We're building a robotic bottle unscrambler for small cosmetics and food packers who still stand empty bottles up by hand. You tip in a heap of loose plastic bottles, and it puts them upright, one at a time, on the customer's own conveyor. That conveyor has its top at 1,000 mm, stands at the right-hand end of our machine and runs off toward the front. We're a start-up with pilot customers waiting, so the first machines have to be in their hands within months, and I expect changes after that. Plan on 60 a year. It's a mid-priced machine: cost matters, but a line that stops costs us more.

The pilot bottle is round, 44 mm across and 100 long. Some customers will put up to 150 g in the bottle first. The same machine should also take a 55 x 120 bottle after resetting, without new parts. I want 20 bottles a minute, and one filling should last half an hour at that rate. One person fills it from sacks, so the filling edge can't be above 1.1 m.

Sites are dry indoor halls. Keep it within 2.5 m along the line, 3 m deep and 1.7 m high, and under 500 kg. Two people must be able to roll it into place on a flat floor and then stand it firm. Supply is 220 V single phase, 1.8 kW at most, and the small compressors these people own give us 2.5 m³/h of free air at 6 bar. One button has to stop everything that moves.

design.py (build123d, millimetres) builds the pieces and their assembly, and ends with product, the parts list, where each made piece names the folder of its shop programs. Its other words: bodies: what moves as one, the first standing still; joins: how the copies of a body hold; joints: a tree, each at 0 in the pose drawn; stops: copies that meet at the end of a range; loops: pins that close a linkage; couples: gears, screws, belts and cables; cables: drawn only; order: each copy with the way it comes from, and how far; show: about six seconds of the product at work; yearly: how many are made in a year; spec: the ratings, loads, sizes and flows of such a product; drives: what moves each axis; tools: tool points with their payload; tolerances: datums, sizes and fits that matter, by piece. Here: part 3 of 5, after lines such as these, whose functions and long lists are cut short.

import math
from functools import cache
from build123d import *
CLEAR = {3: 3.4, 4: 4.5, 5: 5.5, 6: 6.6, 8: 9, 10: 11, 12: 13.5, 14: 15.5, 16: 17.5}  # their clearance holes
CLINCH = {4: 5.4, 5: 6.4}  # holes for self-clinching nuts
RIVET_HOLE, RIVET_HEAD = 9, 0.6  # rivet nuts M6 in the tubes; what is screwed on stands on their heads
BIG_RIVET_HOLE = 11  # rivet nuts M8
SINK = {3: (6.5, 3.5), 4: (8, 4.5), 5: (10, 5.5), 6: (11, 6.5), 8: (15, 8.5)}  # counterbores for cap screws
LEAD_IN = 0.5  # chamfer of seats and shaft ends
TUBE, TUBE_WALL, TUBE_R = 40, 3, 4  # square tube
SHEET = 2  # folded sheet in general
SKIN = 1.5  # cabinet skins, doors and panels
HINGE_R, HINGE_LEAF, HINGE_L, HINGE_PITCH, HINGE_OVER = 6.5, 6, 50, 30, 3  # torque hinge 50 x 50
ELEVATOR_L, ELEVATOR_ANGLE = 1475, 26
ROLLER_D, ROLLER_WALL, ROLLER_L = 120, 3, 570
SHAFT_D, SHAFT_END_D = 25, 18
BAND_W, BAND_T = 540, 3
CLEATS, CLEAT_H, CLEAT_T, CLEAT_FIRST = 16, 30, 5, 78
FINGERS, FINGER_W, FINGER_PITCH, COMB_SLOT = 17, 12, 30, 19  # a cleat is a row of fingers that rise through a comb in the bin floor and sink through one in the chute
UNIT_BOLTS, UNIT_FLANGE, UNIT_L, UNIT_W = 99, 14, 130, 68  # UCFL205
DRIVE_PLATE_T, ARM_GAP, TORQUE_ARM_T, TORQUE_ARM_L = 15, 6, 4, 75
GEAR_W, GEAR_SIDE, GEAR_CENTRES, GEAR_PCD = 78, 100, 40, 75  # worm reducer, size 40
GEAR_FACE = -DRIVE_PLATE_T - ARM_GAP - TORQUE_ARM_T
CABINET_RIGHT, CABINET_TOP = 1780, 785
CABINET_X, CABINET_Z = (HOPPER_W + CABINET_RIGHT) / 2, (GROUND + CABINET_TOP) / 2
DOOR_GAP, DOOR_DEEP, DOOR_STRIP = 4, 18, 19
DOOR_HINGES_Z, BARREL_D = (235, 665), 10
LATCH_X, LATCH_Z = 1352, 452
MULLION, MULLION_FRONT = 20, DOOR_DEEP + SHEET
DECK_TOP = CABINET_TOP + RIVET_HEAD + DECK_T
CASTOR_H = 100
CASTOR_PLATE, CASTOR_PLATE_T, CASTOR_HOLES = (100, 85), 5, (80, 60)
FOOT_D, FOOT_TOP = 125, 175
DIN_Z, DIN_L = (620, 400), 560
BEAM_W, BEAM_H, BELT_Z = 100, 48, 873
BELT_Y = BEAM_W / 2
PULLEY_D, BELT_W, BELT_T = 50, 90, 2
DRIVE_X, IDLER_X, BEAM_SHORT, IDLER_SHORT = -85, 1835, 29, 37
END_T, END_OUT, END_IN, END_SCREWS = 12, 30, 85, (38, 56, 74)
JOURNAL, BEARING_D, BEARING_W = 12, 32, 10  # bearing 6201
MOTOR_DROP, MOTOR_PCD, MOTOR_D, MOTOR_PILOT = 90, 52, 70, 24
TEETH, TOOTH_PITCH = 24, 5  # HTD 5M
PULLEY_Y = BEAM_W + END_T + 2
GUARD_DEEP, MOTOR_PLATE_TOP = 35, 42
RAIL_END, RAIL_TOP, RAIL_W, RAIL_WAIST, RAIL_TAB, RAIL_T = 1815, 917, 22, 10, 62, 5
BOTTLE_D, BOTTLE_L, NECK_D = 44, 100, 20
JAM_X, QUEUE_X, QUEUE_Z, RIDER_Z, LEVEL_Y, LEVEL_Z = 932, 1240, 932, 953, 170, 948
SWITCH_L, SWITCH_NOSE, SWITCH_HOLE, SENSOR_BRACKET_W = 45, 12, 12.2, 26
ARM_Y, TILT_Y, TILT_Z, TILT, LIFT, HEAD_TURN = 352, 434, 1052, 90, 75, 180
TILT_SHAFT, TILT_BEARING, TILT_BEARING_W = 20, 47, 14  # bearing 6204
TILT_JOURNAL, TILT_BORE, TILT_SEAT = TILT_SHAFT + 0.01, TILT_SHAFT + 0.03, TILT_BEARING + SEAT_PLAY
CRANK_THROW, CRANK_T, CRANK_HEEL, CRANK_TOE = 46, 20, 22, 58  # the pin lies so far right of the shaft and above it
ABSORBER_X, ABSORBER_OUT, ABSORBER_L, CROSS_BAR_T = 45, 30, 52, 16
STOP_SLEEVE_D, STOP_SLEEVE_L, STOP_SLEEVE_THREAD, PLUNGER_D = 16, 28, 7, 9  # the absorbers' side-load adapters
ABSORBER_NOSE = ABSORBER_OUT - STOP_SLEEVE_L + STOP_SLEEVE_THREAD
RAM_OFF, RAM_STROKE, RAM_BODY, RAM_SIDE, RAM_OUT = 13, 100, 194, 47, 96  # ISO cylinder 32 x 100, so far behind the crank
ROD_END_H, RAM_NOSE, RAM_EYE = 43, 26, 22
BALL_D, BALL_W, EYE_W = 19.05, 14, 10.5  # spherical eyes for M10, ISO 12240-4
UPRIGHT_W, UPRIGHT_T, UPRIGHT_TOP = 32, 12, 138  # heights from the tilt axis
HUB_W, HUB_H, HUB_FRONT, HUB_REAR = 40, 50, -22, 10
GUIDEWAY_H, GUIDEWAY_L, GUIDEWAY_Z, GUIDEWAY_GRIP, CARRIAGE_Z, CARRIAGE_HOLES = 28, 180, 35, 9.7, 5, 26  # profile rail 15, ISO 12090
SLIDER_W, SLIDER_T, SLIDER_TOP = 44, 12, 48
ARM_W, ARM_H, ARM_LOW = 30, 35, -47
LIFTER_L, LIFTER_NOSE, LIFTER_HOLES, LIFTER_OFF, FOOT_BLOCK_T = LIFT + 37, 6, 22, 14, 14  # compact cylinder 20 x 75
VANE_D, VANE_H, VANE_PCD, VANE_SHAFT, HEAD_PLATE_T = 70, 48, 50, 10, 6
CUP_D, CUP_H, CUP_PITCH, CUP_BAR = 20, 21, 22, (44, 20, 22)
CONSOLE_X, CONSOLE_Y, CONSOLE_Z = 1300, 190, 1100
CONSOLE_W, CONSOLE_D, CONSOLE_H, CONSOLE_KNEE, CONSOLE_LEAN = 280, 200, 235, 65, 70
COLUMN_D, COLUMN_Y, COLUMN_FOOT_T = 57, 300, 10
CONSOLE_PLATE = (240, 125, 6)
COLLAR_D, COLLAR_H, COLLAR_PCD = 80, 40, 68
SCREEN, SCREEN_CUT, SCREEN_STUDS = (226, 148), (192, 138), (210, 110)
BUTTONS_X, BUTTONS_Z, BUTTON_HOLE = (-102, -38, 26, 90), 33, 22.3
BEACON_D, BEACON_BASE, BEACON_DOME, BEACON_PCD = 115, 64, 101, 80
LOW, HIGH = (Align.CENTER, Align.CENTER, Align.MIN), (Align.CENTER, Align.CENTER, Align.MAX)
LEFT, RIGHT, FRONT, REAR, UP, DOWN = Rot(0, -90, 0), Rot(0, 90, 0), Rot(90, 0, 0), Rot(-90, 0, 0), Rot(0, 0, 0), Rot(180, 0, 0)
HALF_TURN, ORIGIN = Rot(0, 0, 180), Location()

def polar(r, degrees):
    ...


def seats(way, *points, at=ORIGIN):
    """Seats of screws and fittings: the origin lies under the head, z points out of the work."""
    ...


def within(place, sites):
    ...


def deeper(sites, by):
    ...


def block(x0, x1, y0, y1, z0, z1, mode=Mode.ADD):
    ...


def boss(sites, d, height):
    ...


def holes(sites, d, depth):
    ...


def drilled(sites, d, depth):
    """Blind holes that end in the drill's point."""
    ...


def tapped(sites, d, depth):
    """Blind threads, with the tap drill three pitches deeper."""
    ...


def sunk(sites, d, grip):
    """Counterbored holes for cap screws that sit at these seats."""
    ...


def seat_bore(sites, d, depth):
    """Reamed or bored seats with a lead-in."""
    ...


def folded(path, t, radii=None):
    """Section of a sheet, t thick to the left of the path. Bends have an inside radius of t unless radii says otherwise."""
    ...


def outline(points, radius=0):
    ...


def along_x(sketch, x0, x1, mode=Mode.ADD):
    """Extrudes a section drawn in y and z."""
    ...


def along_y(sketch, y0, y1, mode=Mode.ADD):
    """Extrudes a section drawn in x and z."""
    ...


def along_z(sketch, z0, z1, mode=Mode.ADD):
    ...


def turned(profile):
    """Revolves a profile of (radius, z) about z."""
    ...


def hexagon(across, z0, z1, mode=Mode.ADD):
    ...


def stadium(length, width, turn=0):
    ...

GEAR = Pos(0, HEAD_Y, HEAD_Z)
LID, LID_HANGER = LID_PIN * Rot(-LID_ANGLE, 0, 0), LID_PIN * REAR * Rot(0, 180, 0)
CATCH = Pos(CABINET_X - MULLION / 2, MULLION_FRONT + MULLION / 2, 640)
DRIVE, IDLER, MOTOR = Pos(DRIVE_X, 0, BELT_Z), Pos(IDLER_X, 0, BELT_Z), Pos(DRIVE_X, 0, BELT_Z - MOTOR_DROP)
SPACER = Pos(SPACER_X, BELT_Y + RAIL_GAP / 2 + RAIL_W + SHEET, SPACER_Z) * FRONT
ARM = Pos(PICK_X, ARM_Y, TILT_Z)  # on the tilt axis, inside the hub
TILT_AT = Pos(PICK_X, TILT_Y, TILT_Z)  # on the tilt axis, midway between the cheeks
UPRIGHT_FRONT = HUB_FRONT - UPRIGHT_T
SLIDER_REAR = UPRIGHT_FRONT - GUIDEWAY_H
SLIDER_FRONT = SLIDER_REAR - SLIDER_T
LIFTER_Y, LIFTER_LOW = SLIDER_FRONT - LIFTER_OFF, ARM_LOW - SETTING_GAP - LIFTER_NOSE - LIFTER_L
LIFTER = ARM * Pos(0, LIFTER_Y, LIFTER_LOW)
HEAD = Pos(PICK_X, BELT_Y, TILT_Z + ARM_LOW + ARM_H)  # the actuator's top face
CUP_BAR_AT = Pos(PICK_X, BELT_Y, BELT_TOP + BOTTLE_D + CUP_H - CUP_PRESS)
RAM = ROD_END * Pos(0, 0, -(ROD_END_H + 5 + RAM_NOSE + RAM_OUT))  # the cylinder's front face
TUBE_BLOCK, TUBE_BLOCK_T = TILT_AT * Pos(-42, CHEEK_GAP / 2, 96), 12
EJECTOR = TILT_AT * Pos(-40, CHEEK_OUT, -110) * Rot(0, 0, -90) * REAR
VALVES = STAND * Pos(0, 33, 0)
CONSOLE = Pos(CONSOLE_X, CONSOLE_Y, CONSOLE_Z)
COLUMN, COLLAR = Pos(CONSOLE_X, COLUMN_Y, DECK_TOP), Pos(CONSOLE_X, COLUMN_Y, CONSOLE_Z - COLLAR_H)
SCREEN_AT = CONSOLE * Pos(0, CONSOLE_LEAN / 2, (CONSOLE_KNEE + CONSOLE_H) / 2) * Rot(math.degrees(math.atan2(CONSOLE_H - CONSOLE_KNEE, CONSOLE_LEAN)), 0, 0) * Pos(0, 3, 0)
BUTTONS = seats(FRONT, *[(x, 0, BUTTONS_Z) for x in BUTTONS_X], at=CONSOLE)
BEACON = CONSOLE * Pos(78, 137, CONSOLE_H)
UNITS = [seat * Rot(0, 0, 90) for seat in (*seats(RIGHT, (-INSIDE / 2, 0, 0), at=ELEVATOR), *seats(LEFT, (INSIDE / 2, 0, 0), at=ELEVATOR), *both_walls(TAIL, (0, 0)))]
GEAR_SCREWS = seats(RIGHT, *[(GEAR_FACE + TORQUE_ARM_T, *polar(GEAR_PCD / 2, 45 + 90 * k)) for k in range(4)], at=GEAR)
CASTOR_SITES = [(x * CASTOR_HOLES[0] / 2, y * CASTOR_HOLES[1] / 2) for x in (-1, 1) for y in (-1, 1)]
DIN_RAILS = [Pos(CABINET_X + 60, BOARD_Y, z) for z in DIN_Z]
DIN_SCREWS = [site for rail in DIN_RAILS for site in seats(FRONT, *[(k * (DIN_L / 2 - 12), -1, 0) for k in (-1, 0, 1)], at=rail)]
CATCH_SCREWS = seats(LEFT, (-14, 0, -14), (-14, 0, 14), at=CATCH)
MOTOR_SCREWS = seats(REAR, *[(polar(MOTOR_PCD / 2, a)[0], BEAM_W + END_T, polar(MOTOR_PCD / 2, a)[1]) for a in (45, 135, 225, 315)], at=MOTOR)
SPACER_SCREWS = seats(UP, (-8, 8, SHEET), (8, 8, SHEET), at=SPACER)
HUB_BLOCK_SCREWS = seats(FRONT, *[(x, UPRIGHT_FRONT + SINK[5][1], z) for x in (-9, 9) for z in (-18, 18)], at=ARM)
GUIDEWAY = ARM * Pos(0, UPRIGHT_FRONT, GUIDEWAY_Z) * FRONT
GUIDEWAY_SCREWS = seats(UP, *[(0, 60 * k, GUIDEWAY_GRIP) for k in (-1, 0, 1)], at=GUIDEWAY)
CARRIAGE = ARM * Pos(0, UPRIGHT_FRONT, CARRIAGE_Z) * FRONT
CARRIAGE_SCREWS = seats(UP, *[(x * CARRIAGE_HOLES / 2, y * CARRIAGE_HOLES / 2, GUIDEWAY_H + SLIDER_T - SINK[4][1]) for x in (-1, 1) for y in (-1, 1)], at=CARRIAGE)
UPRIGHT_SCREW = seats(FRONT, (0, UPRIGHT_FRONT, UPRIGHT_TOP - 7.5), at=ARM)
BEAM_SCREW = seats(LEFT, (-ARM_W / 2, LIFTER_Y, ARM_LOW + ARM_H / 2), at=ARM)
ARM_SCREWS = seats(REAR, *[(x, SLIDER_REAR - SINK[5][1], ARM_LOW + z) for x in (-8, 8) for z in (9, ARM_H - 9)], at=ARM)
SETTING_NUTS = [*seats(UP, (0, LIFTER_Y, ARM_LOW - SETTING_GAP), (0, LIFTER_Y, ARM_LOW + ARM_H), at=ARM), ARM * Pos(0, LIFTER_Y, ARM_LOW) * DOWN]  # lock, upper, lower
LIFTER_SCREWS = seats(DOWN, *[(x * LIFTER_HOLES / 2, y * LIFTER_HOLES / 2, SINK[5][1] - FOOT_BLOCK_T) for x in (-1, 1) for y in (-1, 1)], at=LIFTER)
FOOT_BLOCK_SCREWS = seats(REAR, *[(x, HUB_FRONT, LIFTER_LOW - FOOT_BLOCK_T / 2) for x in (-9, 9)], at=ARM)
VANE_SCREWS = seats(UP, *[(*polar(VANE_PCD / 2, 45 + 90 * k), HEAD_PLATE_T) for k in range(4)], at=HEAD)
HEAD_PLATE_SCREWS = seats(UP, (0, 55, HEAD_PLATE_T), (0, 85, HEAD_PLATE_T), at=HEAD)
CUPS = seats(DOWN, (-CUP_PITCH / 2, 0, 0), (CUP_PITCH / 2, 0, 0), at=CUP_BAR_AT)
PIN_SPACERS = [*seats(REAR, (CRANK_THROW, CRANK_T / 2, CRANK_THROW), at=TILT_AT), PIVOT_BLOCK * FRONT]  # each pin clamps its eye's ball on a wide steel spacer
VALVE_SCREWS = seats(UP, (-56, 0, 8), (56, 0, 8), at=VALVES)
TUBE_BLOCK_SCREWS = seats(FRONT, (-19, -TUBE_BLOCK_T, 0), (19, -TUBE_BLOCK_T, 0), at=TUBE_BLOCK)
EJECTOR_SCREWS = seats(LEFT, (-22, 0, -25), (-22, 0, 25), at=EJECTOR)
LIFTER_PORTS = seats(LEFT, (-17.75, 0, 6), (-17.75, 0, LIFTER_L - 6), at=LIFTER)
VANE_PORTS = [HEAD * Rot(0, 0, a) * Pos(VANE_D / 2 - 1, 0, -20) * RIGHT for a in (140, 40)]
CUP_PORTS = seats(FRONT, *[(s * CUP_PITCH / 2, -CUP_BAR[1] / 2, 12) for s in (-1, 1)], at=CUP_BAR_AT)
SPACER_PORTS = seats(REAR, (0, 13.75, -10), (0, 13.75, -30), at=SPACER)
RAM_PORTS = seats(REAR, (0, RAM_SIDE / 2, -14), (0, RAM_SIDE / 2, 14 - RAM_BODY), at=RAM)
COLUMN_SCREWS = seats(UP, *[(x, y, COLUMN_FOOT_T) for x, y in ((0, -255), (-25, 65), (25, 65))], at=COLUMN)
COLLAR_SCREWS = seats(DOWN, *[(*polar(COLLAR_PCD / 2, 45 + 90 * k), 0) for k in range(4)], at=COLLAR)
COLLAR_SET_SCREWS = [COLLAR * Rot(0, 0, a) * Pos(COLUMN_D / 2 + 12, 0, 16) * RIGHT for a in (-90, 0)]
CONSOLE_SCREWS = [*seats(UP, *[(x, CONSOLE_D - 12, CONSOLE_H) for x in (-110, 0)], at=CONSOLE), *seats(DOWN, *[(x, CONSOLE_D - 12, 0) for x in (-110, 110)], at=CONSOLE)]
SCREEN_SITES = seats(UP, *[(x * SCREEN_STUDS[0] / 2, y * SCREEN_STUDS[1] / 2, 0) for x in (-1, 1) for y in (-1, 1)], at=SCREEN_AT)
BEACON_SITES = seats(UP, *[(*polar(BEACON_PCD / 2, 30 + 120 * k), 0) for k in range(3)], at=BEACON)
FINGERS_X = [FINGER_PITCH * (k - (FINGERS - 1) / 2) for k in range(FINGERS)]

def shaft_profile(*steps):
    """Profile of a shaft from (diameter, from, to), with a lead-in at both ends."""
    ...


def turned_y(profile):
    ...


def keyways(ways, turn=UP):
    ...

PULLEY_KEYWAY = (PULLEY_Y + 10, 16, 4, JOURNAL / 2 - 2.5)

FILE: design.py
def keyed_bore(front, rear, low):
    """The seat for the tilt shaft, with a DIN 6885 keyway 6 and a set screw under it."""
    seat_bore(seats(REAR, (0, rear, 0)), TILT_BORE, rear - front)
    block(-3, 3, front, rear, -TILT_SHAFT / 2 - 2.8, 0, Mode.SUBTRACT)
    holes(seats(DOWN, (0, (front + rear) / 2, low)), 6, -low - TILT_SHAFT / 2)


def make_crank():  # its two lower flanks strike the shock absorbers and land on their stop sleeves
    with BuildPart() as crank:
        along_y(outline([(-CRANK_HEEL, -CRANK_HEEL), (CRANK_TOE, -CRANK_HEEL), (CRANK_TOE, CRANK_TOE), (-CRANK_HEEL, CRANK_TOE)], 7), -CRANK_T / 2, CRANK_T / 2)
        keyed_bore(-CRANK_T / 2, CRANK_T / 2, -CRANK_HEEL)
        holes(within(TILT_AT, PIN_SPACERS[:1]), 10, CRANK_T)
    return crank.part


def make_hub_block():
    x, z = HUB_W / 2, HUB_H / 2
    with BuildPart() as hub:
        along_y(outline([(-x, -z), (x, -z), (x, z), (-x, z)], 2), HUB_FRONT, HUB_REAR)
        keyed_bore(HUB_FRONT, HUB_REAR, -z)
        tapped(deeper(within(ARM, HUB_BLOCK_SCREWS), UPRIGHT_T - SINK[5][1]), 5, 12)
    return hub.part


def make_upright():
    with BuildPart() as upright:
        block(-UPRIGHT_W / 2, UPRIGHT_W / 2, UPRIGHT_FRONT, HUB_FRONT, LIFTER_LOW - FOOT_BLOCK_T, UPRIGHT_TOP)
        sunk(within(ARM, HUB_BLOCK_SCREWS), 5, UPRIGHT_T)
        holes(within(ARM, GUIDEWAY_SCREWS), 4, GUIDEWAY_GRIP + UPRIGHT_T)
        holes(within(ARM, UPRIGHT_SCREW), 6, UPRIGHT_T)
        holes(within(ARM, FOOT_BLOCK_SCREWS), CLEAR[5], UPRIGHT_T)
    return upright.part


def make_foot_block():  # carries the approach cylinder
    with BuildPart() as foot:
        block(-18, 18, -18, UPRIGHT_FRONT - LIFTER_Y, -FOOT_BLOCK_T, 0)
        sunk(within(LIFTER, LIFTER_SCREWS), 5, FOOT_BLOCK_T)
        tapped(deeper(within(LIFTER, FOOT_BLOCK_SCREWS), UPRIGHT_T), 5, 15)
    return foot.part


def make_slider():
    with BuildPart() as slider:
        along_y(outline([(-SLIDER_W / 2, ARM_LOW), (SLIDER_W / 2, ARM_LOW), (SLIDER_W / 2, SLIDER_TOP), (-SLIDER_W / 2, SLIDER_TOP)], 2), SLIDER_FRONT, SLIDER_REAR)
        sunk(within(ARM, CARRIAGE_SCREWS), 4, SLIDER_T)
        sunk(within(ARM, ARM_SCREWS), 5, SLIDER_T)
    return slider.part


ARM_TIP = BELT_Y + VANE_D / 2 + 2 - ARM_Y
ARM_POCKET = (ARM_TIP + 65, LIFTER_Y - 14, ARM_W - 10, ARM_H - 7)  # from, to, wide, deep


def make_arm_beam():
    start, end, wide, deep = ARM_POCKET
    with BuildPart() as beam:
        block(-ARM_W / 2, ARM_W / 2, ARM_TIP, SLIDER_FRONT, ARM_LOW, ARM_LOW + ARM_H)
        along_z(outline([(-wide / 2, start), (wide / 2, start), (wide / 2, end), (-wide / 2, end)], 7), ARM_LOW, ARM_LOW + deep, Mode.SUBTRACT)
        holes(within(ARM, SETTING_NUTS[1:2]), CLEAR[6], ARM_H)
        tapped(within(ARM, BEAM_SCREW), 4, 7)
        tapped(deeper(within(ARM, ARM_SCREWS), SLIDER_T - SINK[5][1]), 5, 12)
        tapped(deeper(within(ARM, HEAD_PLATE_SCREWS), HEAD_PLATE_T), 5, 12)
    return beam.part


def make_head_plate():
    with BuildPart() as plate:
        with BuildSketch() as face:
            Circle(VANE_D / 2)
            with Locations((0, 49)):
                Rectangle(ARM_W, 98)
            fillet(face.vertices().filter_by(lambda v: 20 < v.Y < 40), 10)
        extrude(amount=HEAD_PLATE_T)
        holes(within(HEAD, VANE_SCREWS + HEAD_PLATE_SCREWS), CLEAR[5], HEAD_PLATE_T)
        seat_bore(seats(UP, (0, 0, HEAD_PLATE_T)), 20, HEAD_PLATE_T)  # takes the actuator's pilot
    return plate.part


def make_cup_bar():
    with BuildPart() as bar:
        with BuildSketch():
            RectangleRounded(*CUP_BAR[:2], 3)
        extrude(amount=CUP_BAR[2])
        seat_bore(seats(UP, (0, 0, CUP_BAR[2])), VANE_SHAFT + 0.02, CUP_BAR[2])
        holes(seats(REAR, (0, CUP_BAR[1] / 2, 14)), 5, CUP_BAR[1] / 2)
        for sites, passage in ((CUPS, 15), (CUP_PORTS, 13)):  # each cup has its own vacuum passage
            holes(within(CUP_BAR_AT, sites), 5, 6)
            drilled(within(CUP_BAR_AT, sites), 4.2, passage)
    return bar.part


TUBE_WAYS = [(x, z) for z in (4.5, -4.5) for x in (-4.5, 4.5)]


def make_tube_block():
    with BuildPart() as guide:
        block(-25, 25, -TUBE_BLOCK_T, 0, -15, 15)
        holes(within(TUBE_BLOCK, TUBE_BLOCK_SCREWS), CLEAR[4], TUBE_BLOCK_T)
        holes(seats(REAR, *[(x, 0, z) for x, z in TUBE_WAYS]), 6.5, TUBE_BLOCK_T)
    return guide.part


# ---- Console

CONSOLE_PATH = [(CONSOLE_D, CONSOLE_H), (CONSOLE_LEAN, CONSOLE_H), (0, CONSOLE_KNEE), (0, 0), (CONSOLE_D, 0)]
COLUMN_L = CONSOLE_Z - 8 - DECK_TOP - COLUMN_FOOT_T


def make_console_shell():
    with BuildPart() as shell:
        along_x(folded(CONSOLE_PATH, SHEET), SHEET - CONSOLE_W / 2, CONSOLE_W / 2 - SHEET)
        with BuildSketch(Plane(CONSOLE.inverse() * SCREEN_AT)):
            RectangleRounded(*SCREEN_CUT, 2)
        extrude(amount=-SHEET, mode=Mode.SUBTRACT)
        holes(within(CONSOLE, SCREEN_SITES + CONSOLE_SCREWS), CLEAR[4], SHEET)
        holes(within(CONSOLE, BUTTONS), BUTTON_HOLE, SHEET)
        holes(within(CONSOLE, BEACON_SITES), CLEAR[5], SHEET)
        holes(within(CONSOLE, [BEACON]), 14, SHEET)
        holes(within(CONSOLE, COLLAR_SCREWS), CLEAR[5], COLLAR_H + SHEET)
        holes(within(CONSOLE, [COLLAR * DOWN]), 44, COLLAR_H + SHEET)
    return shell.part


def make_console_side():
    with BuildPart() as side:
        with BuildSketch(Plane.YZ) as face:
            Polygon(*CONSOLE_PATH, align=None)
            fillet(face.vertices().filter_by(lambda v: v.X < CONSOLE_D - 1), 2 * SHEET)
        extrude(amount=SHEET)
    return side.part


def make_console_back():
    low, high, half = SHEET, CONSOLE_H - SHEET, CONSOLE_W / 2 - SHEET - 0.5
    with BuildPart() as back:
        along_x(folded([(CONSOLE_D - 19, low), (CONSOLE_D + 3, low), (CONSOLE_D + 3, high), (CONSOLE_D - 19, high)], SHEET), -half, half)
        holes(within(CONSOLE, CONSOLE_SCREWS), CLINCH[4], 2 * SHEET)
    return back.part


CONSOLE_PLATE_AT = COLLAR * Pos(0, 0, COLLAR_H + SHEET)


def make_console_plate():  # spreads the collar's load over the console's floor
    with BuildPart() as plate:
        with BuildSketch():
            RectangleRounded(*CONSOLE_PLATE[:2], 6)
            Circle(22, mode=Mode.SUBTRACT)
        extrude(amount=CONSOLE_PLATE[2])
        holes(within(CONSOLE_PLATE_AT, COLLAR_SCREWS), 5, COLLAR_H + SHEET + CONSOLE_PLATE[2])
    return plate.part


def make_column():
    with BuildPart() as column:
        Cylinder(COLUMN_D / 2, COLUMN_L, align=LOW)
        Cylinder(COLUMN_D / 2 - 2, COLUMN_L, align=LOW, mode=Mode.SUBTRACT)
    return column.part


def make_column_foot():
    with BuildPart() as foot:
        along_z(outline([(-40, -288), (40, -288), (40, 82), (-40, 82)], 5), 0, COLUMN_FOOT_T)
        holes(within(COLUMN, COLUMN_SCREWS), CLEAR[8], COLUMN_FOOT_T)
        holes([DOWN], 44, COLUMN_FOOT_T)
    return foot.part


def collar_profile():
    r, bore, step = COLLAR_D / 2, COLUMN_D / 2 + 0.15, COLLAR_H - 8
    return [(bore + LEAD_IN, 0), (r - LEAD_IN, 0), (r, LEAD_IN), (r, COLLAR_H - LEAD_IN), (r - LEAD_IN, COLLAR_H), (22, COLLAR_H), (22, step), (bore, step), (bore, LEAD_IN)]


def make_collar():
    with BuildPart() as collar:
        turned(collar_profile())
        holes(within(COLLAR, COLLAR_SCREWS), CLEAR[5], COLLAR_H)
        holes(within(COLLAR, COLLAR_SET_SCREWS), 8, 16)
    return collar.part


# ---- Standard parts

CAP_HEADS = {3: (5.5, 2.5), 4: (7, 3), 5: (8.5, 4), 6: (10, 5), 8: (13, 6), 10: (16, 8)}  # ISO 4762: head, key
BUTTON_HEADS = {4: (7.6, 2.2, 2.5), 5: (9.5, 2.75, 3), 6: (10.5, 3.3, 4)}  # ISO 7380: head, height, key
HEXAGONS = {4: (7, 2.8, 3.2), 5: (8, 3.5, 4.7), 6: (10, 4, 5.2), 8: (13, 5.3, 6.8), 10: (16, 6.4, 8.4), 14: (21, 8.8, 12.8), 16: (24, 10, 14.8)}  # flats, head, nut
G_EIGHTH = 9.73  # G1/8 port


def shank(d, length):
    tip = min(0.6, 0.12 * d)
    return [(0, -length), (d / 2 - tip, -length), (d / 2, tip - length), (d / 2, 0)]


def rod(d, z0, z1, mode=Mode.ADD):
    with Locations((0, 0, z0)):
        Cylinder(d / 2, z1 - z0, align=LOW, mode=mode)


def slab(w, h, r, z0, z1, mode=Mode.ADD):
    with BuildSketch() as face:
        RectangleRounded(w, h, r)
    along_z(face.sketch, z0, z1, mode)


@cache
def make_cap_screw(d, length):
    head, key = CAP_HEADS[d]
    with BuildPart() as screw:
        turned([*shank(d, length), (head / 2, 0), (head / 2, 0.9 * d), (0.45 * head, d), (0, d)])
        hexagon(key, 0.45 * d, d, Mode.SUBTRACT)
    return screw.part


@cache
def make_button_screw(d, length):
    head, high, key = BUTTON_HEADS[d]
    with BuildPart() as screw:
        with BuildSketch(Plane.XZ):
            with BuildLine():
                Polyline((0.2 * head, high), (0, high), *shank(d, length), (head / 2, 0), (head / 2, 0.15 * high))
                RadiusArc((0.2 * head, high), (head / 2, 0.15 * high), 0.55 * head)
            make_face()
        revolve(axis=Axis.Z)
        hexagon(key, 0.4 * high, high, Mode.SUBTRACT)
    return screw.part


@cache
def make_countersunk_screw(d, length):
    with BuildPart() as screw:
        turned([*shank(d, length)[:3], (d / 2, -0.62 * d), (1.12 * d, 0), (0, 0)])
        hexagon(0.6 * d, -0.4 * d, 0, Mode.SUBTRACT)
    return screw.part


@cache
def make_hexagon_bolt(d, length):
    with BuildPart() as bolt:
        turned([*shank(d, length), (0, 0)])
        hexagon(HEXAGONS[d][0], 0, HEXAGONS[d][1])
    return bolt.part


@cache
def make_set_screw(d, length):
    with BuildPart() as screw:
        turned([*shank(d, length), (0, 0)])
        hexagon(d / 2, -d / 3, 0, Mode.SUBTRACT)
    return screw.part


@cache
def make_nut(d, flats=None, high=None):
    with BuildPart() as nut:
        hexagon(flats or HEXAGONS[d][0], 0, high or HEXAGONS[d][2])
        rod(d, 0, 20, Mode.SUBTRACT)
    return nut.part


@cache
def make_lock_nut(d):
    flats, _, high = HEXAGONS[d]
    with BuildPart() as nut:
        hexagon(flats, 0, high)
        turned([(0, high), (0.47 * flats, high), (0.4 * flats, high + 1.5), (0, high + 1.5)])
        rod(d, 0, 20, Mode.SUBTRACT)
    return nut.part


@cache
def make_clinch_nut(d):
    neck, body = CLINCH[d] / 2, {4: 3.95, 5: 4.35}[d]
    with BuildPart() as nut:
        turned([(d / 2, -0.9), (neck, -0.9), (neck, 0), (body, 0), (body, 2), (d / 2, 2)])
    return nut.part


@cache
def make_rivet_nut():  # as set in a tube's wall
    r, collar = RIVET_HOLE / 2, -TUBE_WALL
    with BuildPart() as nut:
        turned([(3.6, RIVET_HEAD), (4.95, RIVET_HEAD), (4.95, 0), (r, 0), (r, collar), (6, collar), (6, collar - 1.6), (r, collar - 1.6), (r, -11.2), (3, -11.2), (3, -4.7), (3.6, -4.7)])
    return nut.part


@cache
def make_big_rivet_nut():  # M8, as set in a tube's wall
    r, collar = BIG_RIVET_HOLE / 2, -TUBE_WALL
    with BuildPart() as nut:
        turned([(4.5, RIVET_HEAD), (6, RIVET_HEAD), (6, 0), (r, 0), (r, collar), (7.2, collar), (7.2, collar - 1.8), (r, collar - 1.8), (r, -13.5), (4, -13.5), (4, -5.5), (4.5, -5.5)])
    return nut.part


@cache
def make_weld_stud():  # ISO 13918 PT
    with BuildPart() as pin:
        turned([(0, 0), (3.75, 0), (3.75, 1), (2.67, 1), (2.67, 2), (3, 2), (3, 11.4), (2.4, 12), (0, 12)])
    return pin.part


@cache
def make_ring_terminal():
    with BuildPart() as lug:
        rod(12, 0, 0.8)
        block(0, 10.8, -1.7, 1.7, 0, 0.8)
        rod(6.4, 0, 0.8, Mode.SUBTRACT)
        with BuildSketch(Plane.YZ.offset(10.2)):
            with Locations((0, 2)):
                Circle(2)
                Circle(1.2, mode=Mode.SUBTRACT)
        extrude(amount=4.8)
    return lug.part


@cache
def make_terminal_sleeve():
    with BuildPart() as sleeve:
        boss(seats(RIGHT, (11, 0, 2)), 4.9, 10.5)
        fillet(sleeve.edges().sort_by(Axis.X)[-1], 0.2)
        holes(seats(LEFT, (11, 0, 2)), 4.06, 10.5)
    return sleeve.part


@cache
def make_sleeve(bore, d, length):
    with BuildPart() as sleeve:
        rod(d, 0, length)
        rod(bore, 0, length, Mode.SUBTRACT)
    return sleeve.part


@cache
def make_pin(d, z0, z1):
    with BuildPart() as pin:
        turned(shaft_profile((d, z0, z1)))
    return pin.part


@cache
def make_key(w, h, length):
    with BuildPart() as key:
        along_z(stadium(length, w), 0, h)
    return key.part


@cache
def make_slot_nut():
    with BuildPart() as nut:
        along_x(outline([(-6.75, 0), (-6.75, -4), (-4.35, -6.4), (4.35, -6.4), (6.75, -4), (6.75, 0), (3.9, 0), (3.9, 1.2), (-3.9, 1.2), (-3.9, 0)]), -8, 8)
        rod(6, -7, 2, Mode.SUBTRACT)
    return nut.part


def make_standoff():
    with BuildPart() as post:
        turned([*shank(5, 8), (0, 0)])
        hexagon(8, 0, GUARD_DEEP)
        rod(5, GUARD_DEEP - 10, GUARD_DEEP, Mode.SUBTRACT)
    return post.part


@cache
def make_clamping_lever():
    with BuildPart() as lever:
        turned([*shank(6, 16), (5, 0), (5, 4), (7, 4), (7, 18), (5, 20), (0, 20)])
        along_y(outline([(0, 11), (45, 25), (45, 30), (0, 19)], 2), -4, 4)
    return lever.part


@cache
def make_star_knob():
    with BuildPart() as knob:
        turned([*shank(6, 12), (6, 0), (6, 9), (16, 14), (16, 19), (13, 21), (0, 21)])
        with PolarLocations(18.5, 7):
            Cylinder(5, 50, mode=Mode.SUBTRACT)
    return knob.part


@cache
def make_wing_screw():
    with BuildPart() as screw:
        turned([*shank(5, 10), (5.5, 0), (4.5, 6.5), (0, 6.5)])
        along_y(outline([(-4, 1), (4, 1), (14, 8), (10, 14), (3, 5), (-3, 5), (-10, 14), (-14, 8)], 1.5), -1.4, 1.4)
    return screw.part


@cache
def make_fitting(thread, tube):
    """Straight push-in fitting; the tube ends FITTING_H above the seat."""
    with BuildPart() as fitting:
        turned([*shank(thread, 4), (tube / 2 + 2.6, 0), (tube / 2 + 2.6, 13), (tube / 2 + 1, 13), (tube / 2 + 1, 15), (tube / 2 + 2.4, 15), (tube / 2 + 2.4, 16.5), (0, 16.5)])
        hexagon(tube + 6, 0, 4)
        rod(tube / 2, -4, FITTING_H, Mode.SUBTRACT)
        rod(tube + 0.1, FITTING_H, 17, Mode.SUBTRACT)
    return fitting.part


THROTTLE_Z, THROTTLE_OUT = 8, 14


@cache
def make_throttle(thread, tube):
    """One-way flow control with a swivelling outlet along x; its needle meters the air that leaves, and the tube ends THROTTLE_OUT from the axis."""
    r, outlet = thread / 2 + 2.4, seats(RIGHT, (THROTTLE_OUT + 6, 0, THROTTLE_Z))
    with BuildPart() as throttle:
        turned([*shank(thread, 4), (r, 0), (r, 15), (1.5, 15), (1.5, 22), (3.5, 22), (3.5, 26), (0, 26)])
        hexagon(7, 15, 18)
        boss(deeper(outlet, THROTTLE_OUT + 6), tube + 3.4, THROTTLE_OUT + 6)
        holes(outlet, tube + 0.1, 6)
        holes(outlet, 2, THROTTLE_OUT + 6)
        rod(2.5, -4, THROTTLE_Z + 2, Mode.SUBTRACT)
    return throttle.part


@cache
def make_cable_tie(w, h):
    """As drawn tight round a bundle of 6 mm tubes."""
    with BuildPart() as tie:
        slab(w + 2, h + 2, 3.5, -1.25, 1.25)
        block(-2.3, 2.3, h / 2 + 0.5, h / 2 + 4, -2.3, 2.3)
        slab(w, h, 2.5, -3, 3, Mode.SUBTRACT)
    return tie.part


@cache
def make_grommet(t):
    with BuildPart() as grommet:
        turned([(12, 3), (17, 3), (18.5, 0), (15, 0), (15, -t), (16, -t), (14.5, -t - 3), (12, -t - 3)])
    return grommet.part


# ---- Bought units: frame and covers

FITTING_H = 12
FOOT_T = 14
CASTOR_WHEEL, CASTOR_TREAD = 75, 32
CASTOR_TRAIL, CASTOR_PIN, CASTOR_GAP, CASTOR_LEG_T, CASTOR_RACE, CASTOR_RACE_H = 25, 12, 36, 4, 70, 9
CASTOR_AXLE = Pos(-CASTOR_TRAIL, 0, CASTOR_WHEEL / 2 - CASTOR_H) * FRONT


@cache
def make_foot_pad():
    with BuildPart() as pad:
        turned([(0, 0), (FOOT_D / 2, 0), (FOOT_D / 2, FOOT_T - 5), (FOOT_D / 2 - 4, FOOT_T - 2), (22, FOOT_T), (16, FOOT_T + 6), (8, FOOT_T + 6), (8, 8), (0, 8)])
    return pad.part


@cache
def make_foot_stud():
    with BuildPart() as stud:
        turned(shaft_profile((16, 8, FOOT_TOP)))
        hexagon(17, FOOT_T + 8, FOOT_T + 22)
    return stud.part


@cache
def make_castor_fork():
    axle, crown, side, race = CASTOR_AXLE.position, -CASTOR_PLATE_T - CASTOR_RACE_H, CASTOR_GAP / 2 + CASTOR_LEG_T, CASTOR_RACE / 2
    with BuildPart() as fork:
        slab(*CASTOR_PLATE, 6, -CASTOR_PLATE_T, 0)
        rod(CASTOR_RACE, crown, -CASTOR_PLATE_T)
        along_y(outline([(race, crown), (-race, crown), (axle.X - 14, axle.Z - 13), (axle.X + 11, axle.Z - 13), (race, -30)], 4), -side, side)
        block(-CASTOR_WHEEL, CASTOR_WHEEL, -CASTOR_GAP / 2, CASTOR_GAP / 2, -CASTOR_H, crown - CASTOR_LEG_T, Mode.SUBTRACT)
        boss([CASTOR_AXLE * Pos(0, 0, -side - 3)], CASTOR_PIN, 2 * (side + 3))
        holes(seats(UP, *CASTOR_SITES), CLEAR[8], CASTOR_PLATE_T)
    return fork.part


@cache
def make_castor_wheel():
    r, hub, rim = CASTOR_WHEEL / 2, CASTOR_GAP / 2 - 0.2, CASTOR_TREAD / 2
    with BuildPart() as wheel:
        half = [(CASTOR_PIN / 2 + 0.05, hub), (14, hub), (16, rim - 4), (24, rim - 4), (26, rim), (r - 3, rim), (r, rim - 4)]
        turned(half + [(x, -z) for x, z in reversed(half)])
    return wheel.part


@cache
def make_hinge_half(upper, hand):
    """Weld-on hinge, left (1) or right (-1); the tab lies in the gap, against the door or the post."""
    way = 1 if upper else -1
    with BuildPart() as half:
        turned([(0, 0), (BARREL_D / 2, 0), (BARREL_D / 2, way * 22), (2, way * 25), (0, way * 25)])
        block(-way * hand * 1.5, way * hand * DOOR_GAP / 2, 3.5, 15, way * 1, way * 21)
        rod(6.1 if upper else 6, 0, 18.5 if upper else 18, Mode.SUBTRACT if upper else Mode.ADD)
    return half.part


HINGE_SPLIT, HINGE_PIN = 31, 6  # length of the fixed leaf's barrel, and the pin
FIXED_LEAF, MOVING_LEAF = (leaf * Pos(0, 0, HINGE_R) * Rot(0, 0, turn) * DOWN for leaf, turn in ((LID_HANGER, -90), (LID, 90)))


@cache
def make_hinge_leaf(side):
    """The fixed (-1) or the moving (1) leaf, lying open; the pin runs along y."""
    half, inner = HINGE_L / 2, HINGE_R + 0.3
    low, high = (-half, HINGE_SPLIT - half) if side < 0 else (HINGE_SPLIT - half + 0.2, half)
    with BuildPart() as leaf:
        block(side * inner, side * half, -half, half, 0, HINGE_LEAF)
        fillet(leaf.edges().filter_by(Axis.Z).sort_by(lambda e: side * e.center().X)[-2:], 3)
        chamfer(leaf.faces().sort_by(Axis.Z)[-1].edges().sort_by(lambda e: side * e.center().X)[1:], 0.6)
        block(0, side * (inner + 0.1), low, high, 0, HINGE_LEAF)
        boss(seats(REAR, (0, low, HINGE_R)), 2 * HINGE_R, high - low)
        holes(seats(REAR, (0, high, HINGE_R)), HINGE_PIN + 0.04, high - low)
        with Locations(*[(side * HINGE_PITCH / 2, y * HINGE_PITCH / 2, HINGE_LEAF) for y in (-1, 1)]):
            CounterSinkHole(2.65, 5.3, counter_sink_angle=90)
    return leaf.part


@cache
def make_hinge_pin():
    with BuildPart() as pin:
        boss(seats(REAR, (0, 0.5 - HINGE_L / 2, HINGE_R)), HINGE_PIN, HINGE_L - 1)
    return pin.part


TONGUE_Z = -MULLION_FRONT - MULLION - 4


def make_latch_housing():
    with BuildPart() as housing:
        turned([(6.05, -20), (11, -20), (11, 0), (19, 0), (19, 5), (14, 12), (6.05, 12)])
    return housing.part


def make_latch_lever():
    with BuildPart() as lever:
        turned([(0, TONGUE_Z + 3), (6, TONGUE_Z + 3), (6, 12), (12, 12), (11, 44), (8, 48), (0, 48)])
        block(-4, 4, -4, 4, TONGUE_Z, TONGUE_Z + 3)
        along_z(outline([(-9, 0), (9, 0), (6, -102), (-6, -102)], 5), 37, 46)
        rod(5, TONGUE_Z, TONGUE_Z + 12, Mode.SUBTRACT)
        rod(12, 47.3, 48, Mode.SUBTRACT)  # the lock's barrel and key slot
        block(-0.8, 0.8, -4, 4, 40, 48, Mode.SUBTRACT)
    return lever.part


def make_latch_tongue():
    with BuildPart() as tongue:
        along_z(outline([(CABINET_X - 5 - LATCH_X, -9), (10, -9), (10, 9), (CABINET_X - 5 - LATCH_X, 9)], 5), TONGUE_Z, TONGUE_Z + 3)
        block(-4, 4, -4, 4, TONGUE_Z, TONGUE_Z + 3, Mode.SUBTRACT)
    return tongue.part


def make_magnetic_catch():
    with BuildPart() as catch:
        block(-14, 0, SKIN - CATCH.position.Y, 8, -23, 23)
        holes(within(CATCH, CATCH_SCREWS), CLEAR[4], 14)
    return catch.part


# ---- Bought units: elevator and conveyor

RING_D, RING_TOP, GRUB_Z = 33.7, 35.8, 30.8  # UCFL205
GRUBS = [Rot(0, 0, a) * Pos(SHAFT_D / 2 - 0.01 + 5, 0, GRUB_Z) * RIGHT for a in (30, 150)]
RING_TURNS = [UP, HALF_TURN, HALF_TURN, UP]  # the grub screws face up on both sides
RINGS = [unit * turn for unit, turn in zip(UNITS, RING_TURNS)]
GEAR_MID = GEAR_FACE - GEAR_W / 2
GEAR_BOX = GEAR * Pos(GEAR_MID, GEAR_CENTRES - 72, -150) * DOWN  # the cable entry of the terminal box
MOTOR_FRONT = -50
MOTOR_LEADS = [MOTOR * Pos(x, MOTOR_FRONT + 14, -MOTOR_D / 2 - 8) * DOWN for x in (-3, 3)]


@cache
def make_unit_housing():
    with BuildPart() as housing:
        flank = math.degrees(math.asin((UNIT_W - UNIT_L + UNIT_BOLTS) / UNIT_BOLTS))
        (x0, y0), (x1, y1) = polar(UNIT_W / 2, 90 - flank), polar((UNIT_L - UNIT_BOLTS) / 2, 90 - flank)
        with BuildSketch():
            Circle(UNIT_W / 2)
            with Locations((-UNIT_BOLTS / 2, 0), (UNIT_BOLTS / 2, 0)):
                Circle((UNIT_L - UNIT_BOLTS) / 2)
            corners = [(-UNIT_BOLTS / 2 - x1, y1), (-x0, y0), (x0, y0), (UNIT_BOLTS / 2 + x1, y1)]
            Polygon(*[(x, -y) for x, y in corners], *reversed(corners), align=None)
        extrude(amount=UNIT_FLANGE)
        turned([(0, UNIT_FLANGE), (UNIT_W / 2 - 1, UNIT_FLANGE), (UNIT_W / 2 - 3, 27), (0, 27)])
        rod(RING_D + 0.1, 0, 27, Mode.SUBTRACT)
        holes(seats(UP, (-UNIT_BOLTS / 2, 0, UNIT_FLANGE), (UNIT_BOLTS / 2, 0, UNIT_FLANGE)), 16, UNIT_FLANGE)
    return housing.part


@cache
def make_unit_ring():
    with BuildPart() as ring:
        rod(RING_D, 1.7, RING_TOP)
        rod(SHAFT_D, 0, RING_TOP, Mode.SUBTRACT)
        holes(GRUBS, 6, 7)
    return ring.part


def make_gear_motor_case():
    half, wide = GEAR_SIDE / 2, GEAR_W / 2 - 3.5
    worm = Pos(GEAR_MID, GEAR_CENTRES, 0)
    with BuildPart() as case:
        along_x(outline([(-half, -half), (71, -half), (71, half), (-half, half)], 8), GEAR_MID - wide, GEAR_MID + wide)
        for z in (-1, 1):  # recesses between the mounting ears
            block(GEAR_MID - wide + 8, GEAR_MID + wide - 8, -half, -half + 14, z * 26, z * 44, Mode.SUBTRACT)
        for k in range(-3, 4):  # cooling grooves
            block(GEAR_MID - wide + 8, GEAR_MID + wide - 8, -half, 2 - half, 6 * k - 1.5, 6 * k + 1.5, Mode.SUBTRACT)
        boss(seats(RIGHT, (GEAR_FACE - GEAR_W, 0, 0)), 88, GEAR_W)
        with BuildPart(mode=Mode.PRIVATE) as motor:
            turned([(0, -half), (30, -half), (30, -62), (52, -62), (52, -78), (45, -80), (45, -225), (50, -225), (50, -278), (43, -285), (0, -285)])
            with Locations((0, 0, -222)):
                with PolarLocations(46, 24):
                    Box(8, 3, 138, align=LOW)  # cooling ribs
            block(-34, 34, -86, -40, -150, -72)
        add(worm * motor.part)
        holes(seats(RIGHT, (GEAR_FACE, 0, 0)), 30.1, GEAR_W - 0.95)
        holes(seats(RIGHT, (GEAR_FACE, 0, 0)), 24, GEAR_W)
        holes(deeper(within(GEAR, GEAR_SCREWS), TORQUE_ARM_T), 6, 11)
    return case.part


def make_gear_motor_sleeve():
    with BuildPart() as sleeve:
        boss(seats(RIGHT, (GEAR_FACE - GEAR_W + 1, 0, 0)), 30, GEAR_W - 1)
        holes(seats(RIGHT, (GEAR_FACE, 0, 0)), SHAFT_END_D, GEAR_W)
        block(GEAR_FACE - GEAR_W, GEAR_FACE, -3, 3, 0, SHAFT_END_D / 2 + 2.8, Mode.SUBTRACT)
    return sleeve.part


def make_gear_motor_cap():
    with BuildPart() as cap:
        turned([(30, 0), (33, 0), (31, 14), (27, 17), (0, 17), (0, 14), (28, 14)])
    return cap.part


def cleat_sites():
    """Feet of the cleats on the belt's back: y runs along the belt, z outward."""
    r = ROLLER_D / 2 + BAND_T
    half = ELEVATOR_L + math.pi * r
    one_side = []
    for k in range(CLEATS // 2):
        s = CLEAT_FIRST + 2 * half * k / CLEATS
        one_side.append(Pos(0, min(s, ELEVATOR_L), 0) * Rot(-math.degrees(max(s - ELEVATOR_L, 0) / r), 0, 0) * Pos(0, 0, r))
    return one_side + [Pos(0, ELEVATOR_L, 0) * DOWN * site for site in one_side]


def make_cleated_belt():
    with BuildPart() as belt:
        for d, mode in ((ROLLER_D + 2 * BAND_T, Mode.ADD), (ROLLER_D, Mode.SUBTRACT)):
            along_x(Pos(ELEVATOR_L / 2, 0) * stadium(ELEVATOR_L + d, d), -BAND_W / 2, BAND_W / 2, mode)
        with Locations(*[site * Pos(x, 0, 0) for site in deeper(cleat_sites(), 1) for x in FINGERS_X]):
            Box(FINGER_W, CLEAT_T, CLEAT_H + 1, align=LOW)
    return belt.part


def make_conveyor_belt():
    span = IDLER_X - DRIVE_X
    with BuildPart() as belt:
        for d, mode in ((PULLEY_D + 2 * BELT_T, Mode.ADD), (PULLEY_D, Mode.SUBTRACT)):
            along_y(Pos(span / 2, 0) * stadium(span + d, d), BELT_Y - BELT_W / 2, BELT_Y + BELT_W / 2, mode)
    return belt.part


def make_belt_motor_case():
    r, pilot = MOTOR_D / 2, MOTOR_PILOT / 2
    with BuildPart() as case:
        turned_y([(0, MOTOR_FRONT), (r - 3, MOTOR_FRONT), (r, MOTOR_FRONT + 3), (r, MOTOR_FRONT + 26), (r - 2, MOTOR_FRONT + 26), (r - 2, 50), (r, 50), (r, BEAM_W),
                  (pilot, BEAM_W), (pilot, BEAM_W + 4), (6.03, BEAM_W + 4), (6.03, BEAM_W - 25), (0, BEAM_W - 25)])
        boss(seats(DOWN, (0, MOTOR_FRONT + 14, 3 - r)), 14, 11)
        for a in (45, 135, 225, 315):  # lugs of the tie screws
            boss(seats(REAR, (polar(r - 2, a)[0], MOTOR_FRONT + 3, polar(r - 2, a)[1])), 9, 23)
        holes(deeper(within(MOTOR, MOTOR_SCREWS), END_T), 5, 11)
    return case.part


def make_belt_motor_shaft():
    with BuildPart() as shaft:
        turned_y(shaft_profile((JOURNAL, BEAM_W - 25, PULLEY_Y + 28)))
        keyways([PULLEY_KEYWAY], Rot(0, 90, 0) * Rot(0, 0, 90))
    return shaft.part


PITCH_R = TEETH * TOOTH_PITCH / (2 * math.pi)
LAND_R = PITCH_R - 0.572
PULLEY_GRUB = Pos(JOURNAL / 2 + 1.5 + 5, 0, 4) * RIGHT
PULLEY_KEY = Pos(PULLEY_KEYWAY[3], 0, 10) * RIGHT


@cache
def make_timing_pulley():
    with BuildPart() as pulley:
        turned([(0, 0), (13.5, 0), (13.5, 8), (21, 8), (21, 9.5), (LAND_R, 9.5), (LAND_R, 26.5), (21, 26.5), (21, 28), (0, 28)])
        with BuildSketch(Plane.XY.offset(9.5)):
            with PolarLocations(LAND_R, TEETH):
                SlotOverall(4.32, 3.2)
        extrude(amount=17, mode=Mode.SUBTRACT)
        rod(JOURNAL + 0.02, 0, 28, Mode.SUBTRACT)
        block(0, JOURNAL / 2 + 1.8, -2, 2, 0, 28, Mode.SUBTRACT)
        holes(seats(RIGHT, (13.5, 0, 4)), 5, 7)
    return pulley.part

def make_timing_belt():
    half = [Pos(0, s, 0) for s in range(0, MOTOR_DROP, TOOTH_PITCH)] + [Pos(0, MOTOR_DROP, 0) * Rot(0, 0, 360 * k / TEETH) for k in range(TEETH // 2)]
    with BuildPart() as belt:
        with BuildSketch(Plane.XY.offset(10.5)):
            with Locations((0, MOTOR_DROP / 2)):
                SlotCenterToCenter(MOTOR_DROP, 2 * LAND_R + 3.5, rotation=90)
                SlotCenterToCenter(MOTOR_DROP, 2 * LAND_R, rotation=90, mode=Mode.SUBTRACT)
            with Locations(*[turn * site * Pos(LAND_R - 0.5, 0) for turn in (UP, Pos(0, MOTOR_DROP) * HALF_TURN) for site in half]):
                Circle(1.45)
        extrude(amount=15)
    return belt.part


JET_INLET = Pos(0, -FITTING_H, 18) * FRONT


@cache
def make_air_jet():
    nozzle = RIDER_Z - RAIL_TOP
    with BuildPart() as jet:
        turned([*shank(5, 10), (0, 0)])
        hexagon(12, 0, nozzle + 6)
        boss(seats(REAR, (0, 0, nozzle)), 4, 15)
        boss(deeper([JET_INLET], FITTING_H), 9, FITTING_H + 4)
        holes(seats(REAR, (0, 15, nozzle)), 1.5, 15)
        holes(deeper([JET_INLET], -4), 4.1, 4)
        holes([JET_INLET], 2, FITTING_H)
        rod(2.5, 16, nozzle + 2, Mode.SUBTRACT)
    return jet.part


@cache
def make_fibre_head():
    with BuildPart() as head:
        turned([*shank(4, 5.5), (2, 9), (0, 9)])
        hexagon(7, 0, 2.5)
    return head.part


@cache
def make_photo_switch(d=12):  # its lens looks along -z
    with BuildPart() as switch:
        turned(shaft_profile((d, -SWITCH_NOSE, SWITCH_L - SWITCH_NOSE)))
    return switch.part


def make_line_socket():
    with BuildPart() as socket:
        turned([*shank(12, 20), (6, 12), (0, 12)])
        hexagon(17, 0, 4)
        rod(8.4, 5, 12, Mode.SUBTRACT)
    return socket.part


def make_spacer_cylinder():
    with BuildPart() as body:
        slab(27.5, 27.5, 3, -40, 0)
        rod(6.05, -20, 0, Mode.SUBTRACT)
        holes(deeper(within(SPACER, SPACER_SCREWS), SHEET), 4, 8)
        holes(within(SPACER, SPACER_PORTS), 5, 5)
    return body.part


def make_spacer_rod():
    with BuildPart() as piston:
        rod(6, -20, 5)
        rod(3, -2, 5, Mode.SUBTRACT)
    return piston.part


def make_bottle():
    r, neck, half = BOTTLE_D / 2, NECK_D / 2, BOTTLE_L / 2
    with BuildPart() as bottle:
        for wall, mode in ((0, Mode.ADD), (0.8, Mode.SUBTRACT)):
            with BuildSketch() as section:
                Polygon((wall - half, 0), (half, 0), (half, neck - wall), (half - 14 - wall / 2, neck - wall), (half - 28 - wall / 2, r - wall), (wall - half, r - wall), align=None)
                fillet(section.vertices().group_by(Axis.Y)[-1], 8 - wall)
            revolve(axis=Axis.X, mode=mode)
    return bottle.part


# ---- Bought units: arm

RAM_CAP, RAM_PISTON = 28, RAM_BODY - 2 * 28 - RAM_STROKE
RAM_SHOULDER = RAM_NOSE + RAM_OUT
CARRIAGE_L, CARRIAGE_W = 61.4, 34
EJECTOR_PORTS = [EJECTOR * Pos(-11, -15, z) * FRONT for z in (8, -8)] + [EJECTOR * Pos(-11, 15, 0) * REAR]  # two vacuum ports and the supply
VALVE_PORTS = [VALVES * Pos(13 * k, y, 62) for k in range(-3, 4) for y in (-18, 18)]


def ball_seat(centre):
    """The hollow of a spherical eye whose pin runs along x."""
    with Locations(centre * RIGHT):
        Sphere(BALL_D / 2 + 0.03, mode=Mode.SUBTRACT)


@cache
def make_eye_ball():
    with BuildPart() as ball:
        Sphere(BALL_D / 2)
        Box(BALL_D + 1, BALL_D + 1, BALL_W, mode=Mode.INTERSECT)
        rod(10, -BALL_W, BALL_W, Mode.SUBTRACT)
    return ball.part


def make_ram_barrel():
    with BuildPart() as barrel:
        slab(RAM_SIDE - 3, RAM_SIDE - 3, 8, -RAM_BODY, 0)
        slab(RAM_SIDE, RAM_SIDE, 4, -RAM_CAP, 0)
        slab(RAM_SIDE, RAM_SIDE, 4, -RAM_BODY - 9, RAM_CAP - RAM_BODY)
        rod(30, 0, 18)
        along_x(outline([(-14, -RAM_BODY), (-14, -RAM_BODY - RAM_EYE - 14), (14, -RAM_BODY - RAM_EYE - 14), (14, -RAM_BODY)], 13), -EYE_W / 2, EYE_W / 2)
        ball_seat(Pos(0, 0, -RAM_BODY - RAM_EYE))
        rod(32, RAM_CAP - RAM_BODY, -RAM_CAP, Mode.SUBTRACT)
        rod(12.05, -RAM_CAP, 18, Mode.SUBTRACT)
        holes(within(RAM, RAM_PORTS), G_EIGHTH, 6)
    return barrel.part


def make_ram_rod():
    front = RAM_OUT - RAM_STROKE - RAM_CAP
    with BuildPart() as piston:
        turned(shaft_profile((31.9, front - RAM_PISTON, front), (12, front, RAM_SHOULDER), (10, RAM_SHOULDER, RAM_SHOULDER + 22)))
    return piston.part


def make_rod_end():
    with BuildPart() as end:
        turned([(0, -ROD_END_H), (7.5, -ROD_END_H), (7.5, -20), (5, -11), (0, -11)])
        hexagon(17, -ROD_END_H, 6.5 - ROD_END_H)
        boss(seats(RIGHT, (-EYE_W / 2, 0, 0)), 26, EYE_W)
        ball_seat(ORIGIN)
        rod(10, -ROD_END_H, 20 - ROD_END_H, Mode.SUBTRACT)
    return end.part


@cache
def make_shock_absorber():
    with BuildPart() as absorber:
        turned(shaft_profile((12, ABSORBER_NOSE - ABSORBER_L, ABSORBER_NOSE), (PLUNGER_D, ABSORBER_NOSE, ABSORBER_OUT)))
    return absorber.part


@cache
def make_stop_sleeve():  # guides the plunger, and stops the crank 1 before the end of the absorber's stroke
    with BuildPart() as sleeve:
        turned(shaft_profile((STOP_SLEEVE_D, ABSORBER_OUT - STOP_SLEEVE_L, ABSORBER_OUT)))
        rod(12, 0, ABSORBER_NOSE, Mode.SUBTRACT)
        rod(PLUNGER_D + 0.1, 0, ABSORBER_OUT, Mode.SUBTRACT)
    return sleeve.part


def guideway_section(play=0):
    half = [(7.5 + play, 0), (7.5 + play, 6.75), (5.5 + play, 8.7), (5.5 + play, 10.2), (7.5 + play, 12), (7.5 + play, 14.25), (6.75 + play, 15 + play)]
    return outline(half + [(-x, z) for x, z in reversed(half)])


def make_guideway():
    with BuildPart() as rail:
        along_y(guideway_section(), -GUIDEWAY_L / 2, GUIDEWAY_L / 2)
        holes(within(GUIDEWAY, GUIDEWAY_SCREWS), CLEAR[4], GUIDEWAY_GRIP)
        holes(deeper(within(GUIDEWAY, GUIDEWAY_SCREWS), -6), 7.5, 6)
    return rail.part


def make_carriage():
    with BuildPart() as carriage:
        block(-CARRIAGE_W / 2, CARRIAGE_W / 2, -19.7, 19.7, 4.3, GUIDEWAY_H)
        block(0.5 - CARRIAGE_W / 2, CARRIAGE_W / 2 - 0.5, -CARRIAGE_L / 2, CARRIAGE_L / 2, 4.3, GUIDEWAY_H - 1.2)  # end caps
        along_y(guideway_section(0.05), -CARRIAGE_L / 2, CARRIAGE_L / 2, Mode.SUBTRACT)
        holes(deeper(within(CARRIAGE, CARRIAGE_SCREWS), SLIDER_T - SINK[4][1]), 4, 5)
    return carriage.part


def make_lifter_body():
    with BuildPart() as body:
        slab(35.5, 35.5, 3, 0, LIFTER_L)
        rod(20, 10, LIFTER_L - 12, Mode.SUBTRACT)
        rod(10.05, 10, LIFTER_L, Mode.SUBTRACT)
        holes(deeper(within(LIFTER, LIFTER_SCREWS), FOOT_BLOCK_T - SINK[5][1]), 5, 9.5)
        holes(within(LIFTER, LIFTER_PORTS), 5, 5)
    return body.part


def make_lifter_rod():
    top = LIFTER_L + LIFTER_NOSE
    with BuildPart() as piston:
        turned(shaft_profile((19.9, 10, LIFTER_L - 12 - LIFT), (10, LIFTER_L - 12 - LIFT, top)))
        rod(6, top - 14, top, Mode.SUBTRACT)
    return piston.part


def make_vane_case():
    r = VANE_D / 2
    with BuildPart() as case:
        turned([(0, 4), (9.98, 4), (9.98, 0), (r, 0), (r, -30), (r - 0.5, -30.5), (r, -31), (r, 2 - VANE_H), (r - 2, -VANE_H), (VANE_SHAFT / 2 + 0.03, -VANE_H), (VANE_SHAFT / 2 + 0.03, -15), (0, -15)])
        holes(deeper(within(HEAD, VANE_SCREWS), HEAD_PLATE_T), 5, 12)
        holes(deeper(within(HEAD, VANE_PORTS), -2), 15, 2)
        holes(within(HEAD, VANE_PORTS), 5, 5)
    return case.part


def make_vane_shaft():
    low = CUP_BAR_AT.position.Z + 3 - HEAD.position.Z
    with BuildPart() as shaft:
        turned(shaft_profile((VANE_SHAFT, low, -15)))
        block(-5, 5, VANE_SHAFT / 2 - 1, 6, low, low + 19, Mode.SUBTRACT)
    return shaft.part


@cache
def make_suction_cup():
    r = CUP_D / 2
    with BuildPart() as cup:
        turned([(1, -4.5), (2.5, -4.5), (2.5, 0), (4.5, 0), (4.5, 7), (r, 11), (5.5, 15), (r, CUP_H), (r - 1, CUP_H), (4.3, 15), (r - 1.8, 11), (1, 7)])
    return cup.part


def make_ejector():
    with BuildPart() as ejector:
        along_x(outline([(-15, -32), (15, -32), (15, 32), (-15, 32)], 3), -22, 0)
        holes(within(EJECTOR, EJECTOR_SCREWS), CLEAR[4], 22)
    return ejector.part


def make_valve_terminal():
    with BuildPart() as terminal:
        slab(124, 50, 4, 0, 8)
        block(-48, 48, -42, 42, 8, 30)
        with Locations(*[(13 * k, 0, 30) for k in range(-3, 4)]):
            Box(12, 76, 32, align=LOW)
        holes(within(VALVES, VALVE_SCREWS), CLEAR[4], 8)
    return terminal.part


# ---- Bought units: console and electrics

DISPLAY = (154, 87)
DISPLAY_AT = SCREEN_AT * Pos(0, 4, 4.5)
LEGEND_T, BEACON_FEET = 1, 5
BUTTON_SEATS = [BUTTONS[0], *deeper(BUTTONS[1:], -LEGEND_T)]
DIN_UNITS = {  # rail, place along it, width, height, depth
    "Breaker": (0, 200, 36, 85, 75), "Power supply": (0, 110, 63, 125, 113), "PLC": (0, -20, 130, 90, 75), "Safety relay": (0, -130, 23, 100, 115), "Contactor": (0, -200, 45, 80, 90),
    "Terminals": (1, 90, 150, 55, 48), "Speed controller": (1, -170, 70, 100, 60), "Fibre amplifiers": (1, 220, 30, 45, 72), "Belt contactor": (1, -95, 45, 80, 90), "Fuse terminals": (1, -20, 42, 70, 60)}
DIN_AT = {name: DIN_RAILS[rail] * Pos(x, 0, 0) for name, (rail, x, *_) in DIN_UNITS.items()}
PLUG = Pos(CABINET_RIGHT + 60, 1000, 0)


def make_screen():
    with BuildPart() as screen:
        slab(*SCREEN, 6, 0, 5)
        chamfer(screen.edges().group_by(Axis.Z)[-1], 2)
        slab(SCREEN_CUT[0] - 2, SCREEN_CUT[1] - 2, 3, -30, 0)
        boss([site * DOWN for site in within(SCREEN_AT, SCREEN_SITES)], 4, 9)
        with Locations(SCREEN_AT.inverse() * DISPLAY_AT):
            Box(*DISPLAY, 1, align=LOW, mode=Mode.SUBTRACT)
    return screen.part


def make_display():
    with BuildPart() as display:
        Box(*DISPLAY, 0.5, align=LOW)
    return display.part


@cache
def make_button_body():  # IEC 60947-5-1, for a hole of 22.3
    with BuildPart() as body:
        turned([(0, -16), (11, -16), (11, 0), (14.5, 0), (14.5, 8), (13, 11), (11, 11), (11, 4), (0, 4)])
        block(-7, 7, -7.5, 7.5, -42, -16)
    return body.part


@cache
def make_button_cap():
    with BuildPart() as cap:
        turned([(0, 4), (10.9, 4), (10.9, 11), (9, 12.5), (0, 13)])
    return cap.part


def make_mushroom():
    with BuildPart() as mushroom:
        with BuildSketch(Plane.XZ):
            with BuildLine():
                Polyline((0, 34), (0, 4), (10.9, 4), (10.9, 18), (20, 20), (20, 28))
                RadiusArc((0, 34), (20, 28), 38)
            make_face()
        revolve(axis=Axis.Z)
    return mushroom.part


@cache
def make_legend_plate():
    with BuildPart() as plate:
        with BuildSketch():
            Circle(16)
            with Locations((0, -14)):
                Rectangle(32, 28)
            Circle(BUTTON_HOLE / 2, mode=Mode.SUBTRACT)
        extrude(amount=LEGEND_T)
    return plate.part


def make_beacon_base():
    r = BEACON_D / 2
    with BuildPart() as base:
        turned([(0, BEACON_FEET), (r - 5, BEACON_FEET), (r - 3, BEACON_FEET + 3), (r - 1, BEACON_BASE), (0, BEACON_BASE)])
        boss(within(BEACON, BEACON_SITES), 18, BEACON_FEET)
        boss([site * DOWN for site in within(BEACON, BEACON_SITES)], 5, 12)
        rod(34, BEACON_BASE, BEACON_BASE + 60)  # lamp and reflector
    return base.part


def make_beacon_dome():
    r = BEACON_D / 2
    with BuildPart() as dome:
        for wall, mode in ((0, Mode.ADD), (2.5, Mode.SUBTRACT)):
            with BuildSketch(Plane.XZ) as section:
                Polygon((0, 0), (r - wall, 0), (r - 5 - wall, BEACON_DOME - wall), (0, BEACON_DOME - wall), align=None)
                fillet(section.vertices().group_by(Axis.Y)[-1].sort_by(Axis.X)[-1], 34 - wall)
            revolve(axis=Axis.Z, mode=mode)
        with Locations(*[Rot(0, 0, 15 * k) * Pos(r - 0.6, 0, 3) * Rot(0, -math.degrees(math.atan2(5, BEACON_DOME)), 0) for k in range(24)]):
            Box(2.4, 3, BEACON_DOME - 38, align=LOW)  # ribs
    return dome.part


@cache
def make_din_rail():  # EN 60715, 35 x 7.5
    half = [(0, 13.5), (-6.5, 13.5), (-6.5, 17.5), (-7.5, 17.5), (-7.5, 12.5), (-1, 12.5)]
    with BuildPart() as rail:
        along_x(outline(half + [(y, -z) for y, z in reversed(half)]), -DIN_L / 2, DIN_L / 2)
        holes(within(DIN_RAILS[0], DIN_SCREWS[:3]), CLEAR[4], 1)
    return rail.part


def make_din_unit(name):
    """A housing whose two sprung hooks grip the rail; the terminals lie on its top and bottom."""
    w, h, deep = DIN_UNITS[name][2:]
    with BuildPart() as unit:
        block(-w / 2, w / 2, -0.6 * deep, -7.5, -h / 2, h / 2)
        block(-w / 2, w / 2, -deep, -7.5, -0.3 * h, 0.3 * h)
        for side in (-1, 1):
            block(-w / 2, w / 2, -22, -7.5, side * 16, side * 17.5, Mode.SUBTRACT)
            block(-w / 2, w / 2, -22, -7.5, side * 19, side * 20.5, Mode.SUBTRACT)
            along_x(outline([(y, side * z) for y, z in ((-8, 17.5), (-6.5, 17.5), (-6.5, 16.9), (-4.5, 17.9), (-4.5, 19), (-8, 19))]), -w / 2, w / 2)
    return unit.part
